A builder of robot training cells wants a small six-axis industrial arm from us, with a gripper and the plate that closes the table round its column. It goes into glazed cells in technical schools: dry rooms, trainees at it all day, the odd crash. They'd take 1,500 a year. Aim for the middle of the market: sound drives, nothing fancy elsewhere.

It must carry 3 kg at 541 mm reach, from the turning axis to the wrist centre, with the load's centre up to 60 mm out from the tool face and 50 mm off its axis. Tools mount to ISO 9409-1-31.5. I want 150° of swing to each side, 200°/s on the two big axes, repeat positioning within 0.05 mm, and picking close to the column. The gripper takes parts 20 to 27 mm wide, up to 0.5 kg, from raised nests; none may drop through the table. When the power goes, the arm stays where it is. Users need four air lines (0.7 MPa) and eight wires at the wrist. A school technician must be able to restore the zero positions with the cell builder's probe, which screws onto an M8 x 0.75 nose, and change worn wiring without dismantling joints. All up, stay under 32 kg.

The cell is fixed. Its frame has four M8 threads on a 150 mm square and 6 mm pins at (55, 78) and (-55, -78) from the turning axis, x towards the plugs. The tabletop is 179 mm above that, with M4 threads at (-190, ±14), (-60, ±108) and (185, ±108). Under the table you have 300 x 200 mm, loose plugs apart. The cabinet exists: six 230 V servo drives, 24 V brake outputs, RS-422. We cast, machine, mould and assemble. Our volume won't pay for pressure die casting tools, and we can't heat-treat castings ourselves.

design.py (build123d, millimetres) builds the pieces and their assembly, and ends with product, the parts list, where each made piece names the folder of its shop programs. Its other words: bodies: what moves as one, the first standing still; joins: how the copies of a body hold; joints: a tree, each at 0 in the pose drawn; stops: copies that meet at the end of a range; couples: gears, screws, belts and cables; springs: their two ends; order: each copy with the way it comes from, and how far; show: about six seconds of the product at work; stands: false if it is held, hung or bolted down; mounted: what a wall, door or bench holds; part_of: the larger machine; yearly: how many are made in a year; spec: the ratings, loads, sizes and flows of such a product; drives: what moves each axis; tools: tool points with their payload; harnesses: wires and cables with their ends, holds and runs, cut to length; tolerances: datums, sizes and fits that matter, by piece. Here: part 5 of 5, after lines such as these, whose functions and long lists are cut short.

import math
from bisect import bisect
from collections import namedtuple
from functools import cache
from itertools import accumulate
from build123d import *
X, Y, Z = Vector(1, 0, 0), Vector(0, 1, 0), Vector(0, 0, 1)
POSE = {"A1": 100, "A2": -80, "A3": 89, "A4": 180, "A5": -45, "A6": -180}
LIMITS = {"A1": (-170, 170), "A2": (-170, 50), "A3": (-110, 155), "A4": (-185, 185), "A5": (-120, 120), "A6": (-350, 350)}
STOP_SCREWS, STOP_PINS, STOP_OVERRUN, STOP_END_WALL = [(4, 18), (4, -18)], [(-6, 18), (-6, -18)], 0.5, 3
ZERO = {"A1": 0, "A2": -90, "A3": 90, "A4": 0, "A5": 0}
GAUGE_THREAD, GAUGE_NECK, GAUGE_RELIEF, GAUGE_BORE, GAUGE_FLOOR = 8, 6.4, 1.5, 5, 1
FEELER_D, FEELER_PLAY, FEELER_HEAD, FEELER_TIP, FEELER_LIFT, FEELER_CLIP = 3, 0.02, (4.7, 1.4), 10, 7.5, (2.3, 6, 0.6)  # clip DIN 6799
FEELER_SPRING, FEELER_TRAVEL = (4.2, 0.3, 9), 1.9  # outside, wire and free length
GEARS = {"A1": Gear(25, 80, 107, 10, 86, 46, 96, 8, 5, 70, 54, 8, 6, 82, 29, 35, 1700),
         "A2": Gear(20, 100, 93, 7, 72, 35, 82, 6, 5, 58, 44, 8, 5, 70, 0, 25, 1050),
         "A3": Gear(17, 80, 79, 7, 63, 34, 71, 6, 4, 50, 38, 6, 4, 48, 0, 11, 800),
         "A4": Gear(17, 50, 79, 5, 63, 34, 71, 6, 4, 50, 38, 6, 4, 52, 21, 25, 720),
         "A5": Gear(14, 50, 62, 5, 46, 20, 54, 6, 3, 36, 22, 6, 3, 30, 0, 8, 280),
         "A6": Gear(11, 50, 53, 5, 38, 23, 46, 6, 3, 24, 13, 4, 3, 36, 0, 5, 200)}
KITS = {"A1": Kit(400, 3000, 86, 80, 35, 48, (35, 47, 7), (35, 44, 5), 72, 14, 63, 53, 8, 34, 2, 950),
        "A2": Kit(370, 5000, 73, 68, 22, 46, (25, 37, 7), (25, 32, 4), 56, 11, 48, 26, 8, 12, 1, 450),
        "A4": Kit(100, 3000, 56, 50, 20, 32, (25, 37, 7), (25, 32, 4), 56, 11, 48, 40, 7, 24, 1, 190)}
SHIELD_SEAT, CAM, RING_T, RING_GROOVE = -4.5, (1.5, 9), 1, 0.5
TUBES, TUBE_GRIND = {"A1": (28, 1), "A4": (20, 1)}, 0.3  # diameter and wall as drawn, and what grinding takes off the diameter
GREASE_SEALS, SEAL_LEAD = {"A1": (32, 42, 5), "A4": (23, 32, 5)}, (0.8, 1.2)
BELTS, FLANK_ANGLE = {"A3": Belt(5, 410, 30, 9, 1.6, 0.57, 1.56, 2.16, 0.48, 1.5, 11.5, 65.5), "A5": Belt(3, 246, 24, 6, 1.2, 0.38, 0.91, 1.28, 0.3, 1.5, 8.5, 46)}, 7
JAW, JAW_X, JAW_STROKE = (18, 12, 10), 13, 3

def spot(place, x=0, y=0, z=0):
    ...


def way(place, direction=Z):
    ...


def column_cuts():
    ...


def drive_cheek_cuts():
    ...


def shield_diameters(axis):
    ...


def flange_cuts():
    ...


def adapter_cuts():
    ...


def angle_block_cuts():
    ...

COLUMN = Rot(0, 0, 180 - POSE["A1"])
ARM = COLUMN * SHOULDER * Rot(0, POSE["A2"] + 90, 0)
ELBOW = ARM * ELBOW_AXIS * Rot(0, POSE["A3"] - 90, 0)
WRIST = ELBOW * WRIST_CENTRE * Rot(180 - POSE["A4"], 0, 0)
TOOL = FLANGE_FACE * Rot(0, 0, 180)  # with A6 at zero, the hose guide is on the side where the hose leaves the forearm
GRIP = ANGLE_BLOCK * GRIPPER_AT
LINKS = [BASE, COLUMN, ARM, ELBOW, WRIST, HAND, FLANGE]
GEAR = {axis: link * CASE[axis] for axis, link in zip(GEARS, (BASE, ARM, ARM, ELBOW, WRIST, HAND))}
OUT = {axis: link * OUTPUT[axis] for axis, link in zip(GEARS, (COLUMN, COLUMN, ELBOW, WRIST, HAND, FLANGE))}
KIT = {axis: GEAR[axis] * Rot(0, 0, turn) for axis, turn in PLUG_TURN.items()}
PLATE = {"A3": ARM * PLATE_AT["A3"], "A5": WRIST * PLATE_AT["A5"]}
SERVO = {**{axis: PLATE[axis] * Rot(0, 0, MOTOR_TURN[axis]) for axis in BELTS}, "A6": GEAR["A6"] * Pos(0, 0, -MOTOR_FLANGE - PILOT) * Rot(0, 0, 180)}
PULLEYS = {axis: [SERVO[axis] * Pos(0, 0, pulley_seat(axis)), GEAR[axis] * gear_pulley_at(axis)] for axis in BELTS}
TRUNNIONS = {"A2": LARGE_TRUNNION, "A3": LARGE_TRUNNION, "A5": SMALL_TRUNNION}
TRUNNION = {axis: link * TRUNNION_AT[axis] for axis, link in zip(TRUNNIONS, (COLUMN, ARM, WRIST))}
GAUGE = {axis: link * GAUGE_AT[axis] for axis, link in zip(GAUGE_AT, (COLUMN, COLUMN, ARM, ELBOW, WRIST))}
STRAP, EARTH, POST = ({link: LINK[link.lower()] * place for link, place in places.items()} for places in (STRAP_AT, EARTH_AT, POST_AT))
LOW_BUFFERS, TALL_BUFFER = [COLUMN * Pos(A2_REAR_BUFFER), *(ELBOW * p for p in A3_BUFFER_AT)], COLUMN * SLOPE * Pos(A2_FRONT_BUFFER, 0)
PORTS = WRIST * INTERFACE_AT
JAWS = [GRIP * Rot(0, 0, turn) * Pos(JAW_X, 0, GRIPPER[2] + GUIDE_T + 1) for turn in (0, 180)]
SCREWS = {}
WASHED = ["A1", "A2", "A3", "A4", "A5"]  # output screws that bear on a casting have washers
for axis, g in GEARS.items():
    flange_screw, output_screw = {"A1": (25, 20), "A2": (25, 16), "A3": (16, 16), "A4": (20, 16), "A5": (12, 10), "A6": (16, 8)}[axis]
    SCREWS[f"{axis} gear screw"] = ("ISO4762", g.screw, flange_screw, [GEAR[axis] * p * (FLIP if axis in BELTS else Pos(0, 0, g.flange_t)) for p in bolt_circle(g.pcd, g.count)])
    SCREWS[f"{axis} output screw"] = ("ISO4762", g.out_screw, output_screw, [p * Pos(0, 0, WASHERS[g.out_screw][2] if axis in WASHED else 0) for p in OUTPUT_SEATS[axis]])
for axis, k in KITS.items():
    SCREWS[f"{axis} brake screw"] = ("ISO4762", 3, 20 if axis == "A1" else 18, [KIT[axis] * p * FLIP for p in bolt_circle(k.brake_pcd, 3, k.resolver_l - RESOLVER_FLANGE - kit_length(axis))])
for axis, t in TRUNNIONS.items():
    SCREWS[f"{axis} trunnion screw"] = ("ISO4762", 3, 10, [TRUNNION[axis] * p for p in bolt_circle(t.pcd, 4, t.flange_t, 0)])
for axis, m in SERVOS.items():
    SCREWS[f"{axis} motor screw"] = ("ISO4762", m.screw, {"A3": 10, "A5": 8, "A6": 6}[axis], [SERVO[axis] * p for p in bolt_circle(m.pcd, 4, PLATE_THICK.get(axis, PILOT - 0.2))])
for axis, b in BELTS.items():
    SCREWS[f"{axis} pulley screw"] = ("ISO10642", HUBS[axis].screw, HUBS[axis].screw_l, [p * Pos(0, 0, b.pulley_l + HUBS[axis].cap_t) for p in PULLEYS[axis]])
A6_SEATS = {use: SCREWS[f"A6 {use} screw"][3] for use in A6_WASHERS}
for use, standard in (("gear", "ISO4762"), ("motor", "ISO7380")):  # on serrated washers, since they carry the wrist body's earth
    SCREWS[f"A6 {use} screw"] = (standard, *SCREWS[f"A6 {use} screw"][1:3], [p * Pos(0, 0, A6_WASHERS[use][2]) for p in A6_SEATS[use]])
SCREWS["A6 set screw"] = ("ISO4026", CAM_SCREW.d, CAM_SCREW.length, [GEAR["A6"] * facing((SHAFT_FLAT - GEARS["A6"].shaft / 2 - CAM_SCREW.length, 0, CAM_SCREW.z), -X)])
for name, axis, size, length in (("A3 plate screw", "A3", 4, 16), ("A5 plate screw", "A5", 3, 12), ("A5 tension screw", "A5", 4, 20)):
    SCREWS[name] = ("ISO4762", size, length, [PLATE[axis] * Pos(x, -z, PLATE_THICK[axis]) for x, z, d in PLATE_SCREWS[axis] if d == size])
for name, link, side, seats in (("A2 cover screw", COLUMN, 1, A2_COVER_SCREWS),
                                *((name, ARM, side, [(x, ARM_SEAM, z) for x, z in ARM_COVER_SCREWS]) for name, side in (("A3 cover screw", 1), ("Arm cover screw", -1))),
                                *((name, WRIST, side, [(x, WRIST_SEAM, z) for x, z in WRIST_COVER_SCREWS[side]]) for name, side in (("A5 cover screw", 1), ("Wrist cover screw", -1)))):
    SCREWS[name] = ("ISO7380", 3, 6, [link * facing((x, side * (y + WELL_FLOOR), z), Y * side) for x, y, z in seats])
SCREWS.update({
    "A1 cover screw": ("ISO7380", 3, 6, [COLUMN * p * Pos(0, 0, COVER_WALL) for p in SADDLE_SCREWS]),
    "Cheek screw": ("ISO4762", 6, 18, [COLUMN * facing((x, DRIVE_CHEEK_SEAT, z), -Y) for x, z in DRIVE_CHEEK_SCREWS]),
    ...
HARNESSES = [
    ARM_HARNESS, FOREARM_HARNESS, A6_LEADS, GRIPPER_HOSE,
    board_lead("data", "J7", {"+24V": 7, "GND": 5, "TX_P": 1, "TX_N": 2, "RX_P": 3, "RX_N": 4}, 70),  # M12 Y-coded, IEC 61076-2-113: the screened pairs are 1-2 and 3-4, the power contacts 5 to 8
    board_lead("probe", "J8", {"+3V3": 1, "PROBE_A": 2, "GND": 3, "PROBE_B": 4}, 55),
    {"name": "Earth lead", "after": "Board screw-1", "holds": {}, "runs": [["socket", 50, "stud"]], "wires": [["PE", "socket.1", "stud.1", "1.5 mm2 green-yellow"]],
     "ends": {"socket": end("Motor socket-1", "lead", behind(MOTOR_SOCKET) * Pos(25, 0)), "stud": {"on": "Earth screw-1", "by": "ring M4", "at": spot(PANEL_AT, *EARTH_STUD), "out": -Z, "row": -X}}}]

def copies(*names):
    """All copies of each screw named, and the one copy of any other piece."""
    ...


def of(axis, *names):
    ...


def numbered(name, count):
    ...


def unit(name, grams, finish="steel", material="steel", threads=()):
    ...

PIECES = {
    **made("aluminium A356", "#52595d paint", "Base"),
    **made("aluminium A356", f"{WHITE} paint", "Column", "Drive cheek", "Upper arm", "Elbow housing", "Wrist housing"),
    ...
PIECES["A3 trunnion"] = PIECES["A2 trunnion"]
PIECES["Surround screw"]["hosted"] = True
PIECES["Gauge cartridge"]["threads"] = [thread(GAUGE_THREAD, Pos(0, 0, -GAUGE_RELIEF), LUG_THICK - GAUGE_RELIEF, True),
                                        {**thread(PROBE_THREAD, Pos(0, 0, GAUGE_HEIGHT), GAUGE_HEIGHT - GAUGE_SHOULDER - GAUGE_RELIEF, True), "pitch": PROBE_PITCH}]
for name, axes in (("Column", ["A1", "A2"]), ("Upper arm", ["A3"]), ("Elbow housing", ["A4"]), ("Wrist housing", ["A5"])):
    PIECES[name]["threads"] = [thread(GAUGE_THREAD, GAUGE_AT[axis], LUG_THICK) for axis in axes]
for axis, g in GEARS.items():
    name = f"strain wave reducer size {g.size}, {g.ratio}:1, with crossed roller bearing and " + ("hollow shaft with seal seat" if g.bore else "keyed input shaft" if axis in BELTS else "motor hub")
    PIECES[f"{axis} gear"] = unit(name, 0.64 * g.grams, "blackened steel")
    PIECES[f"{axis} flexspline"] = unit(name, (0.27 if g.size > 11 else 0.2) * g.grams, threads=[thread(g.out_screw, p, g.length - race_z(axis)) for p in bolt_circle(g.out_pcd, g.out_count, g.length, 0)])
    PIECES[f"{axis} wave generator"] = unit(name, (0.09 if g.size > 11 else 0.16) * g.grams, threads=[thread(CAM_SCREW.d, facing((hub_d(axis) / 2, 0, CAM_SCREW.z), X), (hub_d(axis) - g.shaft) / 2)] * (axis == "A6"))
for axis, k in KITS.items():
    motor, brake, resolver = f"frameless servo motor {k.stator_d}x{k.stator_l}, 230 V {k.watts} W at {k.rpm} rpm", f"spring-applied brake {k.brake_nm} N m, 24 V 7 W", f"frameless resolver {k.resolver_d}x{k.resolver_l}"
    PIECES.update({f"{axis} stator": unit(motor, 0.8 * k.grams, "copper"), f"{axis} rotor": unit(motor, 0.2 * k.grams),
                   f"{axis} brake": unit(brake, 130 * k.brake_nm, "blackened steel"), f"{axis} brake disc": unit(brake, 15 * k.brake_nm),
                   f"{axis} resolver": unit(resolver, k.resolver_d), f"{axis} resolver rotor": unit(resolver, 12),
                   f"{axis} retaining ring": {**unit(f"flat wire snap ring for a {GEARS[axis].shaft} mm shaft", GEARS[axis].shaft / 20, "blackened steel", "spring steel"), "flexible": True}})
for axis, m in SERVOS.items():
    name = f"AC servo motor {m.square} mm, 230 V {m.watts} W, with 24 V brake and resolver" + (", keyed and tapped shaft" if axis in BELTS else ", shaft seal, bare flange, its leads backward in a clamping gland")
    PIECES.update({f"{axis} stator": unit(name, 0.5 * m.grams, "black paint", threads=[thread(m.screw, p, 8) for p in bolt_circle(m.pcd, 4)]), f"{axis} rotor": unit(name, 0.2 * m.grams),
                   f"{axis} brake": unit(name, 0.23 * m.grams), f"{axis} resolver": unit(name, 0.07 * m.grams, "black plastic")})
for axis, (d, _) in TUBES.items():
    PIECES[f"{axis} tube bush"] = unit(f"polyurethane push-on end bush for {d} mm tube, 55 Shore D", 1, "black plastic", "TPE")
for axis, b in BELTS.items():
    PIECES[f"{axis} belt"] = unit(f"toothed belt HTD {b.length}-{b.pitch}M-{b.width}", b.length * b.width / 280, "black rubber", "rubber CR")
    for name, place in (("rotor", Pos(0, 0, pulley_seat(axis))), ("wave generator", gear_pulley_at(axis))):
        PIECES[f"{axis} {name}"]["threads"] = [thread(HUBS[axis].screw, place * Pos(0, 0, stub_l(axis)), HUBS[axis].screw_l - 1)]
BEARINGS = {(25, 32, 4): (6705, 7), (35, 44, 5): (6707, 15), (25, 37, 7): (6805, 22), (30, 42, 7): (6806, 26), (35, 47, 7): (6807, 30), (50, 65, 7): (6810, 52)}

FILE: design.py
for name, size in [*((f"{axis} rotor bearing", k.bearing) for axis, k in KITS.items()), *((f"{axis} front bearing", k.front_bearing) for axis, k in KITS.items()),
                   *((f"{axis} support bearing", t.bearing) for axis, t in TRUNNIONS.items())]:
    grade = ", radial clearance C3" if name.endswith("rotor bearing") else ""  # both rings of these are pressed
    PIECES.update({f"{name} {ring}": unit("sealed ball bearing {}, {}x{}x{}".format(BEARINGS[size][0], *size) + grade, BEARINGS[size][1] / 2) for ring in ("outer", "inner")})


def fixed_half(axis):
    """What of a drive stands still on the link that carries it."""
    own = ("motor housing", "rotor bearing outer", "bearing shield", "front bearing outer", "brake screw") if axis in KITS else ("motor plate", "motor screw")
    return of(axis, "gear", "gear screw", "stator", "brake", "resolver", *own, *(("plate screw", "belt") if axis in BELTS else ("sealing ring",)))


def output_washers(axis):
    return numbered(f"{axis} output washer", GEARS[axis].out_count * (axis in WASHED))


def output_half(axis):
    return of(axis, "flexspline", "output screw") + output_washers(axis) + [*of(axis, "cable tube", "grease seal"), *numbered(f"{axis} tube bush", 2)] * (axis in TUBES)


def pulley_set(axis, k):
    return [f"{axis} {name}-{k}" for name in ("key", "pulley", "pulley cap", "pulley screw")]


def a6_washers(use):
    return numbered(f"A6 {use} washer", len(A6_SEATS[use]))


def bracket(link):
    k = list(STRAP).index(link) + 1
    return [f"Cable bracket-{k}", f"Bracket screw-{2 * k - 1}", f"Bracket screw-{2 * k}"]


def bond(link):
    return [f"Bonding {name}-{list(EARTH).index(link) + 1}" for name in ("washer", "screw")]


def cartridge(n):
    return [f"Gauge cartridge-{n}", f"Feeler spring-{n}"]


def support(axis):
    return of(axis, "trunnion", "trunnion screw", "support bearing inner")


BODIES = {
    "base": ["Base-1", *fixed_half("A1")],
    "column": [*copies("Column", "Drive cheek", "Cheek screw", "A1 cover", "A1 cover screw", "A2 cover", "A2 cover screw"), *numbered("Cheek dowel", 2), *cartridge(1), *cartridge(2),
               *bracket("column"), *bond("column"), "Low buffer-1", "Tall buffer-1", *output_half("A1"), *output_half("A2"), *support("A2")],
    "upper arm": [*copies("Upper arm", "A3 cover", "A3 cover screw", "Arm cable cover", "Arm cover screw", "A2 support bearing outer"), *cartridge(3), *bracket("arm"), *bond("arm"), "Tie post-1", "Post screw-1",
                  *fixed_half("A2"), *fixed_half("A3"), *support("A3")],
    "elbow": [*copies("Elbow housing", "Elbow cover", "Elbow cover screw", "A4 shaft seal", "A3 support bearing outer", "Elbow tie post"), *cartridge(4), *bond("elbow"), "Low buffer-2", "Low buffer-3", *output_half("A3"), *fixed_half("A4")],
    "forearm": [*copies("Wrist housing", "A4 wear ring", "A5 cover", "A5 cover screw", "Wrist cable cover", "Wrist cover screw", "Blanking plug", "A5 tension screw", "Wrist tie post"),
                *copies("Interface plate", "Interface screw", "Wrist socket", "Tool plug"), *numbered("Line fitting", 4), *numbered("Tool fitting", 4), *numbered("Air stopper", 2),
                *cartridge(5), *bracket("wrist"), *bond("wrist"), *numbered("A5 buffer", 2), *numbered("A5 buffer pin", 2), *output_half("A4"), *fixed_half("A5"), *support("A5")],
    "wrist": [*copies("Wrist body", "A5 support bearing outer"), *output_half("A5"), *fixed_half("A6"), *a6_washers("gear"), *a6_washers("motor")],
    "flange": [*copies("Tool flange", "Tool adapter", "Adapter screw", "Tool screw", "Angle block", "Block bolt", "Block screw", "Clip screw", "Gripper", "Gripper screw", "Gripper guide plate", "Guide plate screw", "Port plug"),
               *copies("Jaw switch", "Switch screw", "Hose guide", "Hose guide screw", "Hose clamp", "Clamp screw", "Pinch screw"),
               *numbered("Air elbow", 2), *numbered("Tool dowel", 2), *output_half("A6")],
    **{f"jaw {k}": [f"Gripper jaw-{k}", f"Finger-{k}", f"Finger pad-{k}", f"Finger screw-{2 * k - 1}", f"Finger screw-{2 * k}"] for k in (1, 2)},
    **{f"{axis} rotor": of(axis, "rotor", "rotor shaft", "wave generator", "rotor bearing inner", "front bearing inner", "brake disc", "resolver rotor") + numbered(f"{axis} retaining ring", 2) for axis in KITS},
    **{f"{axis} rotor": [f"{axis} rotor-1", *pulley_set(axis, 1)] for axis in BELTS},
    **{f"{axis} input": [f"{axis} wave generator-1", *pulley_set(axis, 2)] for axis in BELTS},
    "A6 rotor": of("A6", "rotor", "wave generator", "set screw"),
    **{f"{axis} feeler": [f"Feeler pin-{n}", f"Feeler clip-{n}"] for n, axis in enumerate(GAUGE, 1)}}

CHAIN = list(BODIES)[:7]

CARRIER = dict(zip(GEARS, ("base", "upper arm", "upper arm", "elbow", "forearm", "wrist")))
AXIS = {axis: way(link, direction) for axis, link, direction in zip(GEARS, LINKS[1:], (-Z, Y, Y, -X, -Y, -X))}
GAUGE_ON = dict(zip(GAUGE, ("column", "column", "upper arm", "elbow", "forearm")))
# The controller ends each range; just past it A1, A2, A3 and A5 meet their buffers
JOINTS = [*({"name": axis, "type": "hinge", "on": CHAIN[k], "moves": CHAIN[k + 1], "at": OUT[axis].position, "axis": AXIS[axis], "range": [end - POSE[axis] for end in LIMITS[axis]]} for k, axis in enumerate(GEARS)),
          *({"name": f"{axis} rotor", "type": "hinge", "on": CARRIER[axis], "moves": f"{axis} rotor", "at": SERVO.get(axis, GEAR[axis]).position, "axis": AXIS[axis]} for axis in GEARS),
          *({"name": f"{axis} input", "type": "hinge", "on": CARRIER[axis], "moves": f"{axis} input", "at": GEAR[axis].position, "axis": AXIS[axis]} for axis in BELTS),
          *({"name": f"jaw {k + 1}", "type": "slide", "on": "flange", "moves": f"jaw {k + 1}", "at": place.position, "axis": way(place, X), "range": [-JAW_STROKE, JAW_STROKE]} for k, place in enumerate(JAWS)),
          *({"name": f"{axis} feeler", "type": "slide", "on": GAUGE_ON[axis], "moves": f"{axis} feeler", "at": place.position, "axis": -way(place), "range": [0, FEELER_TRAVEL], "after": {axis: ZERO[axis] - POSE[axis]}} for axis, place in GAUGE.items())]
BUFFERS = {"A1": [["Column-1", "Stop buffer-1"]] * 2, "A2": [["Upper arm-1", "Low buffer-1"], ["Upper arm-1", "Tall buffer-1"]],
           "A3": [["Low buffer-2", "Upper arm-1"], ["Low buffer-3", "Upper arm-1"]], "A5": [["A6 motor plate-1", "A5 buffer-2"], ["A6 motor plate-1", "A5 buffer-1"]]}
STOPS = [*({"joint": f"jaw {k}", "at": end, "between": [f"Gripper jaw-{k}", "Gripper-1"]} for k in (1, 2) for end in (-JAW_STROKE, JAW_STROKE)),
         *({"joint": axis, "at": limit + side * STOP_OVERRUN - POSE[axis], "between": pair} for axis, pairs in BUFFERS.items() for side, limit, pair in zip((-1, 1), LIMITS[axis], pairs)),
         *({"joint": f"A{n} feeler", "at": at, "between": pair} for n, notched in enumerate(copies("Zero block", "Upper arm", "Elbow housing", "Wrist housing", "Wrist body"), 1)
           for at, pair in ((0, [f"Feeler clip-{n}", f"Gauge cartridge-{n}"]), (FEELER_TRAVEL, [f"Feeler pin-{n}", notched])))]
SPRINGS = [{"copy": f"Feeler spring-{n}", "from": [GAUGE_ON[axis], spot(place, z=GAUGE_FLOOR)], "to": [f"{axis} feeler", spot(place, z=FEELER_LIFT)]} for n, (axis, place) in enumerate(GAUGE.items(), 1)]
COUPLES = [*({"follows": f"{axis} input" if axis in BELTS else f"{axis} rotor", "drive": axis, "ratio": g.ratio if axis == "A2" else -g.ratio, "between": of(axis, "wave generator", "flexspline"), "unit": True} for axis, g in GEARS.items()),
           *({"follows": f"{axis} rotor", "drive": f"{axis} input", "between": numbered(f"{axis} pulley", 2), "belt": f"{axis} belt-1"} for axis in BELTS)]
RATINGS = {"A1": (76, 150, 340), "A2": (52, 107, 340), "A3": (29, 56, 490), "A4": (12, 25, 600), "A5": (6, 17, 530), "A6": (3.3, 8, 800)}  # N m rated and peak, degrees a second

JOINS = [*([f"{side} strip-1", f"{side} surround-1", "glue"] for side in ("Far", "Near")), ["A4 shaft seal-1", "Elbow housing-1", "press"], ["Blanking plug-1", "Wrist housing-1", "press"], ["Tool dowel-1", "Tool flange-1", "press"], ["Tool dowel-2", "Angle block-1", "press"],
         ["Stop buffer-1", "Stop block-1", "press"], ["A4 wear ring-1", "Wrist housing-1", "press"], *([*of(axis, "grease seal", "flexspline"), "press"] for axis in GREASE_SEALS),
         *([dowel, "Base-1", "press"] for dowel in numbered("Zero block dowel", 2)), *([f"Air stopper-{k}", f"Tool fitting-{k + 2}", "press"] for k in (1, 2))]
for k in (1, 2):
    JOINS += [[f"Cheek dowel-{k}", "Column-1", "press"], [f"Stop dowel-{k}", "Base-1", "press"], [f"A5 buffer pin-{k}", "Wrist housing-1", "press"], [f"A5 buffer-{k}", f"A5 buffer pin-{k}", "press"], [f"Finger pad-{k}", f"Finger-{k}", "glue"]]
for axis in KITS:  # the brake disc floats on its flat
    JOINS += [[*of(axis, "stator", "motor housing"), "glue"], [*of(axis, "rotor", "rotor shaft"), "glue"], *([*of(axis, name, "motor housing"), "press"] for name in ("rotor bearing outer", "bearing shield")),
              *([*of(axis, name, "rotor shaft"), "press"] for name in ("rotor bearing inner", "front bearing inner", "wave generator", "resolver rotor"))]
JOINS += [[f"{axis} cable tube-1", other, "press"] for axis in TUBES for other in (f"{axis} flexspline-1", *numbered(f"{axis} tube bush", 2))]
for axis, housing in zip(TRUNNIONS, copies("Upper arm", "Elbow housing", "Wrist body")):
    JOINS += [[*of(axis, "support bearing outer"), housing, "press"]]


def put(names, direction=None, travel=60):
    return {"put": names, **({"from": direction, "travel": travel} if direction is not None else {})}


def drive_in(name, travel=25):
    return put(copies(name), way(SCREWS[name][3][0]), travel)


def gear_unit(axis):
    return of(axis, "gear", "flexspline", "wave generator")


def kit_steps(axis):
    up = way(KIT[axis])
    rotor = {"group": f"{axis} rotor", "steps": [put(of(axis, "rotor shaft")), put(of(axis, "rotor"), -up, 70)]}
    gear = [put(of(axis, "gear", "flexspline"), up)]
    if axis in TUBES:  # tube and seal are pressed in on the bench, where an anvil reaches both faces of the output
        gear = [{"group": f"{axis} gear", "steps": [put(of(axis, "gear", "flexspline")), put(of(axis, "grease seal"), -up), put(of(axis, "cable tube"), up, 140)]}, put([f"@{axis} gear"], up, 140),
                put([f"{axis} tube bush-1"], -up), put([f"{axis} tube bush-2"], up)]
    steps = [put(of(axis, "motor housing")), put(of(axis, "rotor bearing outer", "rotor bearing inner"), -up), put(of(axis, "stator"), up), rotor, put([f"@{axis} rotor"], up, 80), put([f"{axis} retaining ring-1"], -up),
             put(of(axis, "bearing shield"), up), put(of(axis, "front bearing outer", "front bearing inner"), up), put(of(axis, "wave generator"), up), put([f"{axis} retaining ring-2"], up),
             put(of(axis, "brake", "brake disc"), -up), put(of(axis, "resolver rotor"), -up), put(of(axis, "resolver"), -up), drive_in(f"{axis} brake screw"), put(of(axis, "sealing ring"), up), *gear]
    return [{"group": f"{axis} drive", "steps": steps}, put([f"@{axis} drive"], up, 140), drive_in(f"{axis} gear screw")]


def output_steps(axis):
    return [put(output_washers(axis), way(OUT[axis]), 20), drive_in(f"{axis} output screw")]


def bracket_steps(link):
    strap, *its_screws = bracket(link)
    return [put([strap], way(STRAP[link])), put(its_screws, way(STRAP[link]), 25)]


def bond_steps(link):
    return [put([name], way(EARTH[link]), 25) for name in bond(link)]


def gauge_steps(n):
    place = GAUGE[f"A{n}"]
    steps = [put([f"Gauge cartridge-{n}"]), put([f"Feeler spring-{n}"], way(place), 20), put([f"Feeler pin-{n}"], way(place), 20), put([f"Feeler clip-{n}"], way(place, -X), 10)]
    return [{"group": f"A{n} cartridge", "steps": steps}, put([f"@A{n} cartridge"], way(place), 20)]


def servo_steps(axis):
    serrated = [put(a6_washers("motor"), way(SERVO[axis]), 20)] * (axis == "A6")
    return [put(of(axis, "stator", "rotor", "brake", "resolver")), put(of(axis, "motor plate"), way(SERVO[axis])), *serrated, drive_in(f"{axis} motor screw")]


def belt_steps(axis):
    out = way(PLATE[axis])
    pulleys = [[put([f"{axis} key-{k}"], way(place, X), 10), put([f"{axis} pulley-{k}"], out)] for k, place in enumerate(PULLEYS[axis], 1)]
    # The belt slides on while the motor is slack in its slots
    return [{"group": f"{axis} motor", "steps": servo_steps(axis) + pulleys[0]}, put([f"@{axis} motor"], out, 130), drive_in(f"{axis} plate screw"), *pulleys[1],
            put(of(axis, "belt"), out), put(numbered(f"{axis} pulley cap", 2), out), drive_in(f"{axis} pulley screw")]


def bearing_group(axis, housing, *more):
    return {"group": housing, "steps": [put(copies(housing)), put(of(axis, "support bearing outer", "support bearing inner"), way(TRUNNION[axis])), *more]}


def trunnion_steps(axis):
    return [put(of(axis, "trunnion"), way(TRUNNION[axis])), drive_in(f"{axis} trunnion screw")]


def cover_steps(cover, screw):
    return [put(copies(cover), way(SCREWS[screw][3][0])), drive_in(screw)]


ORDER = [
    put(["Base-1"]), put(numbered("Stop dowel", 2) + numbered("Zero block dowel", 2), Z), *kit_steps("A1"),
    put(["Column-1"], Z), *output_steps("A1"), put(numbered("Cheek dowel", 2), way(COLUMN, -Y)), put(["Low buffer-1"], Z), *bracket_steps("column"), *bond_steps("column"),
    bearing_group("A2", "Upper arm", {"put": ["Tie post-1"], "path": [way(ARM) * 80, way(ARM, Y) * 120]}, drive_in("Post screw"), *bracket_steps("arm"), *bond_steps("arm")),
    put(["@Upper arm"], Z, 130), *kit_steps("A2"), *trunnion_steps("A2"),
    put(["Drive cheek-1"], way(COLUMN, -Y)), drive_in("Cheek screw"), *output_steps("A2"), put(["Stop block-1"], Z), drive_in("Stop screw"), put(["Stop buffer-1"], Z),
    *cover_steps("Zero block", "Zero block screw"),
    {"group": "connector plate", "steps": [put(["Connector plate-1"]), *cover_steps("Motor socket", "Socket screw"), put([*copies("Data socket", "Probe socket", "User socket"), *numbered("Air union", 4)], X),
                                           drive_in("Earth screw"), put(["Earth nut-1"], X), put(["Earth nut-2"], X), put(numbered("Spacer", 4), -X), *cover_steps("Resolver board", "Board screw")]},
    {"group": "floor plate", "steps": [put(["Floor plate-1"]), put(numbered("Spacer", 6)[4:], Z), *bracket_steps("base")]},
    put(["@connector plate"], X), drive_in("Panel screw"), put(["@floor plate"], -Z), drive_in("Floor screw"),
    bearing_group("A3", "Elbow housing"), put(["@Elbow housing"], Z, 120), put(gear_unit("A3"), way(ARM, Y)), drive_in("A3 gear screw"),
    *output_steps("A3"), put(["Elbow tie post-1"], way(ARM, -Y), 100), *trunnion_steps("A3"), *belt_steps("A3"),
    *kit_steps("A4"), put(["A4 shaft seal-1"], way(ELBOW, X)), {"group": "Wrist housing", "steps": [put(["Wrist housing-1"]), put(["A4 wear ring-1"], way(ELBOW, -X))]},
    put(["@Wrist housing"], way(ELBOW, X)), *output_steps("A4"), put(["Wrist tie post-1"], way(WRIST, X), 30), put(["Blanking plug-1"], way(WRIST, X), 120),
    put(numbered("A5 buffer", 2), way(WRIST, X), 120), put(numbered("A5 buffer pin", 2), way(WRIST, -Y), 80), *bracket_steps("wrist"),
    bearing_group("A5", "Wrist body"), put(["@Wrist body"], way(WRIST, X), 110), put(gear_unit("A5"), way(WRIST, Y)), drive_in("A5 gear screw"), *output_steps("A5"), *trunnion_steps("A5"),
    {"group": "A6 drive", "steps": [*servo_steps("A6"), {"group": "A6 cam", "steps": [put(of("A6", "wave generator")), drive_in("A6 set screw")]}, put(["@A6 cam"], way(TOOL)),
                                    put(of("A6", "sealing ring"), way(TOOL)), put(of("A6", "gear", "flexspline"), way(TOOL))]},
    put(["@A6 drive"], way(TOOL), 100), put(a6_washers("gear"), way(TOOL), 25), drive_in("A6 gear screw"),
    {"group": "flange", "steps": [put(["Tool flange-1"]), put(["Tool dowel-1"], way(TOOL))]}, put(["@flange"], way(TOOL)), drive_in("A6 output screw"),
    {"group": "interface", "steps": [put(["Interface plate-1"]), put(numbered("Line fitting", 4), -way(PORTS), 20), put(["Wrist socket-1"], way(PORTS), 20),
                                     put(numbered("Tool fitting", 4), way(PORTS), 20), put(numbered("Air stopper", 2), way(PORTS), 20)]},
    {"put": ["@interface"], "path": [way(WRIST) * 4, way(PORTS) * 70]}, {"put": copies("Interface screw"), "path": [way(PORTS) * 17, way(WRIST) * 4, way(PORTS) * 40]},
    *bond_steps("elbow"), *bond_steps("wrist"), *belt_steps("A5"), drive_in("A5 tension screw"),
    *(step for n in range(1, 6) for step in gauge_steps(n)),
    {"put": ["A1 cover-1"], "path": [Z * 2, way(COLUMN, X) * 170]}, drive_in("A1 cover screw"), put(["Tall buffer-1"], way(TALL_BUFFER), 20), *(put([f"Low buffer-{k + 1}"], way(LOW_BUFFERS[k]), 20) for k in (1, 2)),
    *cover_steps("A2 cover", "A2 cover screw"), *cover_steps("A3 cover", "A3 cover screw"), *cover_steps("Arm cable cover", "Arm cover screw"),
    {"put": ["Elbow cover-1"], "path": [way(ELBOW, -Z) * 15, way(ELBOW, X) * 70, way(ELBOW, -Z) * 30]},
    {"put": ["Elbow cover screw-1"], "path": [way(ELBOW, -Z) * 20, way(ELBOW, -X) * 90]}, put(["Elbow cover screw-2"], way(ELBOW, -Z), 25), *cover_steps("A5 cover", "A5 cover screw"),
    {"group": "adapter", "steps": [put(["Tool adapter-1"]), *(put([name], way(place), 15) for name, place in zip(copies("Adapter screw"), SCREWS["Adapter screw"][3]))]},
    put(["@adapter"], way(TOOL)), drive_in("Tool screw", 40),
    {"group": "angle block", "steps": [put(["Angle block-1"]), put(["Tool dowel-2"], -way(TOOL)), drive_in("Block screw", 15), drive_in("Clip screw", 15)]}, put(["@angle block"], way(TOOL)), drive_in("Block bolt", 75),
    {"group": "gripper", "steps": [put([*copies("Gripper", "Gripper guide plate"), *numbered("Gripper jaw", 2)]), drive_in("Guide plate screw"), drive_in("Port plug"), put(["Jaw switch-1"], -way(GRIP), 30), drive_in("Switch screw"),
                                   *(put([f"Air elbow-{k}"], way(GRIP, Y), 20) for k in (1, 2)), *cover_steps("Hose guide", "Hose guide screw"), *cover_steps("Hose clamp", "Clamp screw")]},
    put(["@gripper"], way(GRIP)), drive_in("Gripper screw", 40), put(["Tool plug-1"], way(PORTS), 40), drive_in("Pinch screw"), put(numbered("Finger", 2), way(GRIP)), drive_in("Finger screw", 50),
    *(put([f"Finger pad-{k}"], way(jaw, -X), 10) for k, jaw in enumerate(JAWS, 1)), *cover_steps("Wrist cable cover", "Wrist cover screw"),
    put(["Far surround-1"], Y, 150), put(["Near surround-1"], -Y, 150), *(put([screw], Z) for screw in copies("Surround screw")),
    {"put": ["Far strip-1"], "path": [Z * 5, Y * 150]}, {"put": ["Near strip-1"], "path": [Z * 5, -Y * 150]}]


def dowel_places(*cuts):
    """Dowel holes are reamed in one set-up with their mates, and held to a close position."""
    return {"features": [{"at": cut.at - cut.out * 2, "d": cut.d, "position": 0.02} for cut in cuts if cut.kind == "ream"]}


def shield_fits(axis):
    """A shield's bore and rim are finished in one chucking, and centre the rotor and the gear's cam."""
    return {"features": [{"at": Vector(d / 2, 0, SHIELD_SEAT + 1), "size": size} for d, size in zip(shield_diameters(axis), ("H6", "h6"))]}


product = {
    "name": "Six-axis industrial robot arm, 3 kg payload, 541 mm reach",
    "yearly": 1500,
    "pieces": PIECES,
    "bodies": BODIES,
    "joins": JOINS,
    "joints": JOINTS,
    "couples": COUPLES,
    "stops": STOPS,
    "springs": SPRINGS,
    "drives": [*({"joint": axis, "by": of(axis, "stator", "rotor"), "rated": rated, "peak": peak, "speed": speed, "brake": True} for axis, (rated, peak, speed) in RATINGS.items()),
               *({"joint": f"jaw {k}", "by": ["Gripper-1", f"Gripper jaw-{k}"], "rated": 70, "peak": 80, "speed": 200} for k in (1, 2))],
    "tools": [{"on": "Tool flange-1", "at": TOOL.position, "payload_kg": 3}],
    "tolerances": {**{name: dowel_places(*cuts()) for name, cuts in (("Column", column_cuts), ("Drive cheek", drive_cheek_cuts),
                                                                     ("Tool flange", flange_cuts), ("Tool adapter", adapter_cuts), ("Angle block", angle_block_cuts))},
                   **{f"{axis} bearing shield": shield_fits(axis) for axis in KITS}},
    "harnesses": HARNESSES,
    "order": ORDER,
    "show": [{"move": {"A2": 22, "A3": 4, "A5": 26, "jaw 1": 3, "jaw 2": 3}, "seconds": 1},
             {"move": {"jaw 1": -3, "jaw 2": -3}, "seconds": 0.3},
             {"move": {"A2": -15, "A3": -20, "A5": -35}, "seconds": 1},
             {"move": {"A1": -180, "A4": -70, "A6": 120}, "seconds": 1.4},
             {"move": {"A2": 25, "A3": -8, "A4": 0, "A5": 17, "A6": 0}, "seconds": 1},
             {"move": {"jaw 1": 3, "jaw 2": 3}, "seconds": 0.3},
             {"move": {"A1": 0, "A2": 0, "A3": 0, "A5": 0, "jaw 1": 0, "jaw 2": 0}, "seconds": 1.5}],
    "stands": False,
    "mounted": ["Base-1", "Far surround-1", "Near surround-1"],  # the cell's frame holds the foot by four M8 bolts and two pins of its own, its table the surround
    "part_of": "robot training cell",
    "spec": {"grams": 26500 + 700 + 1200}}
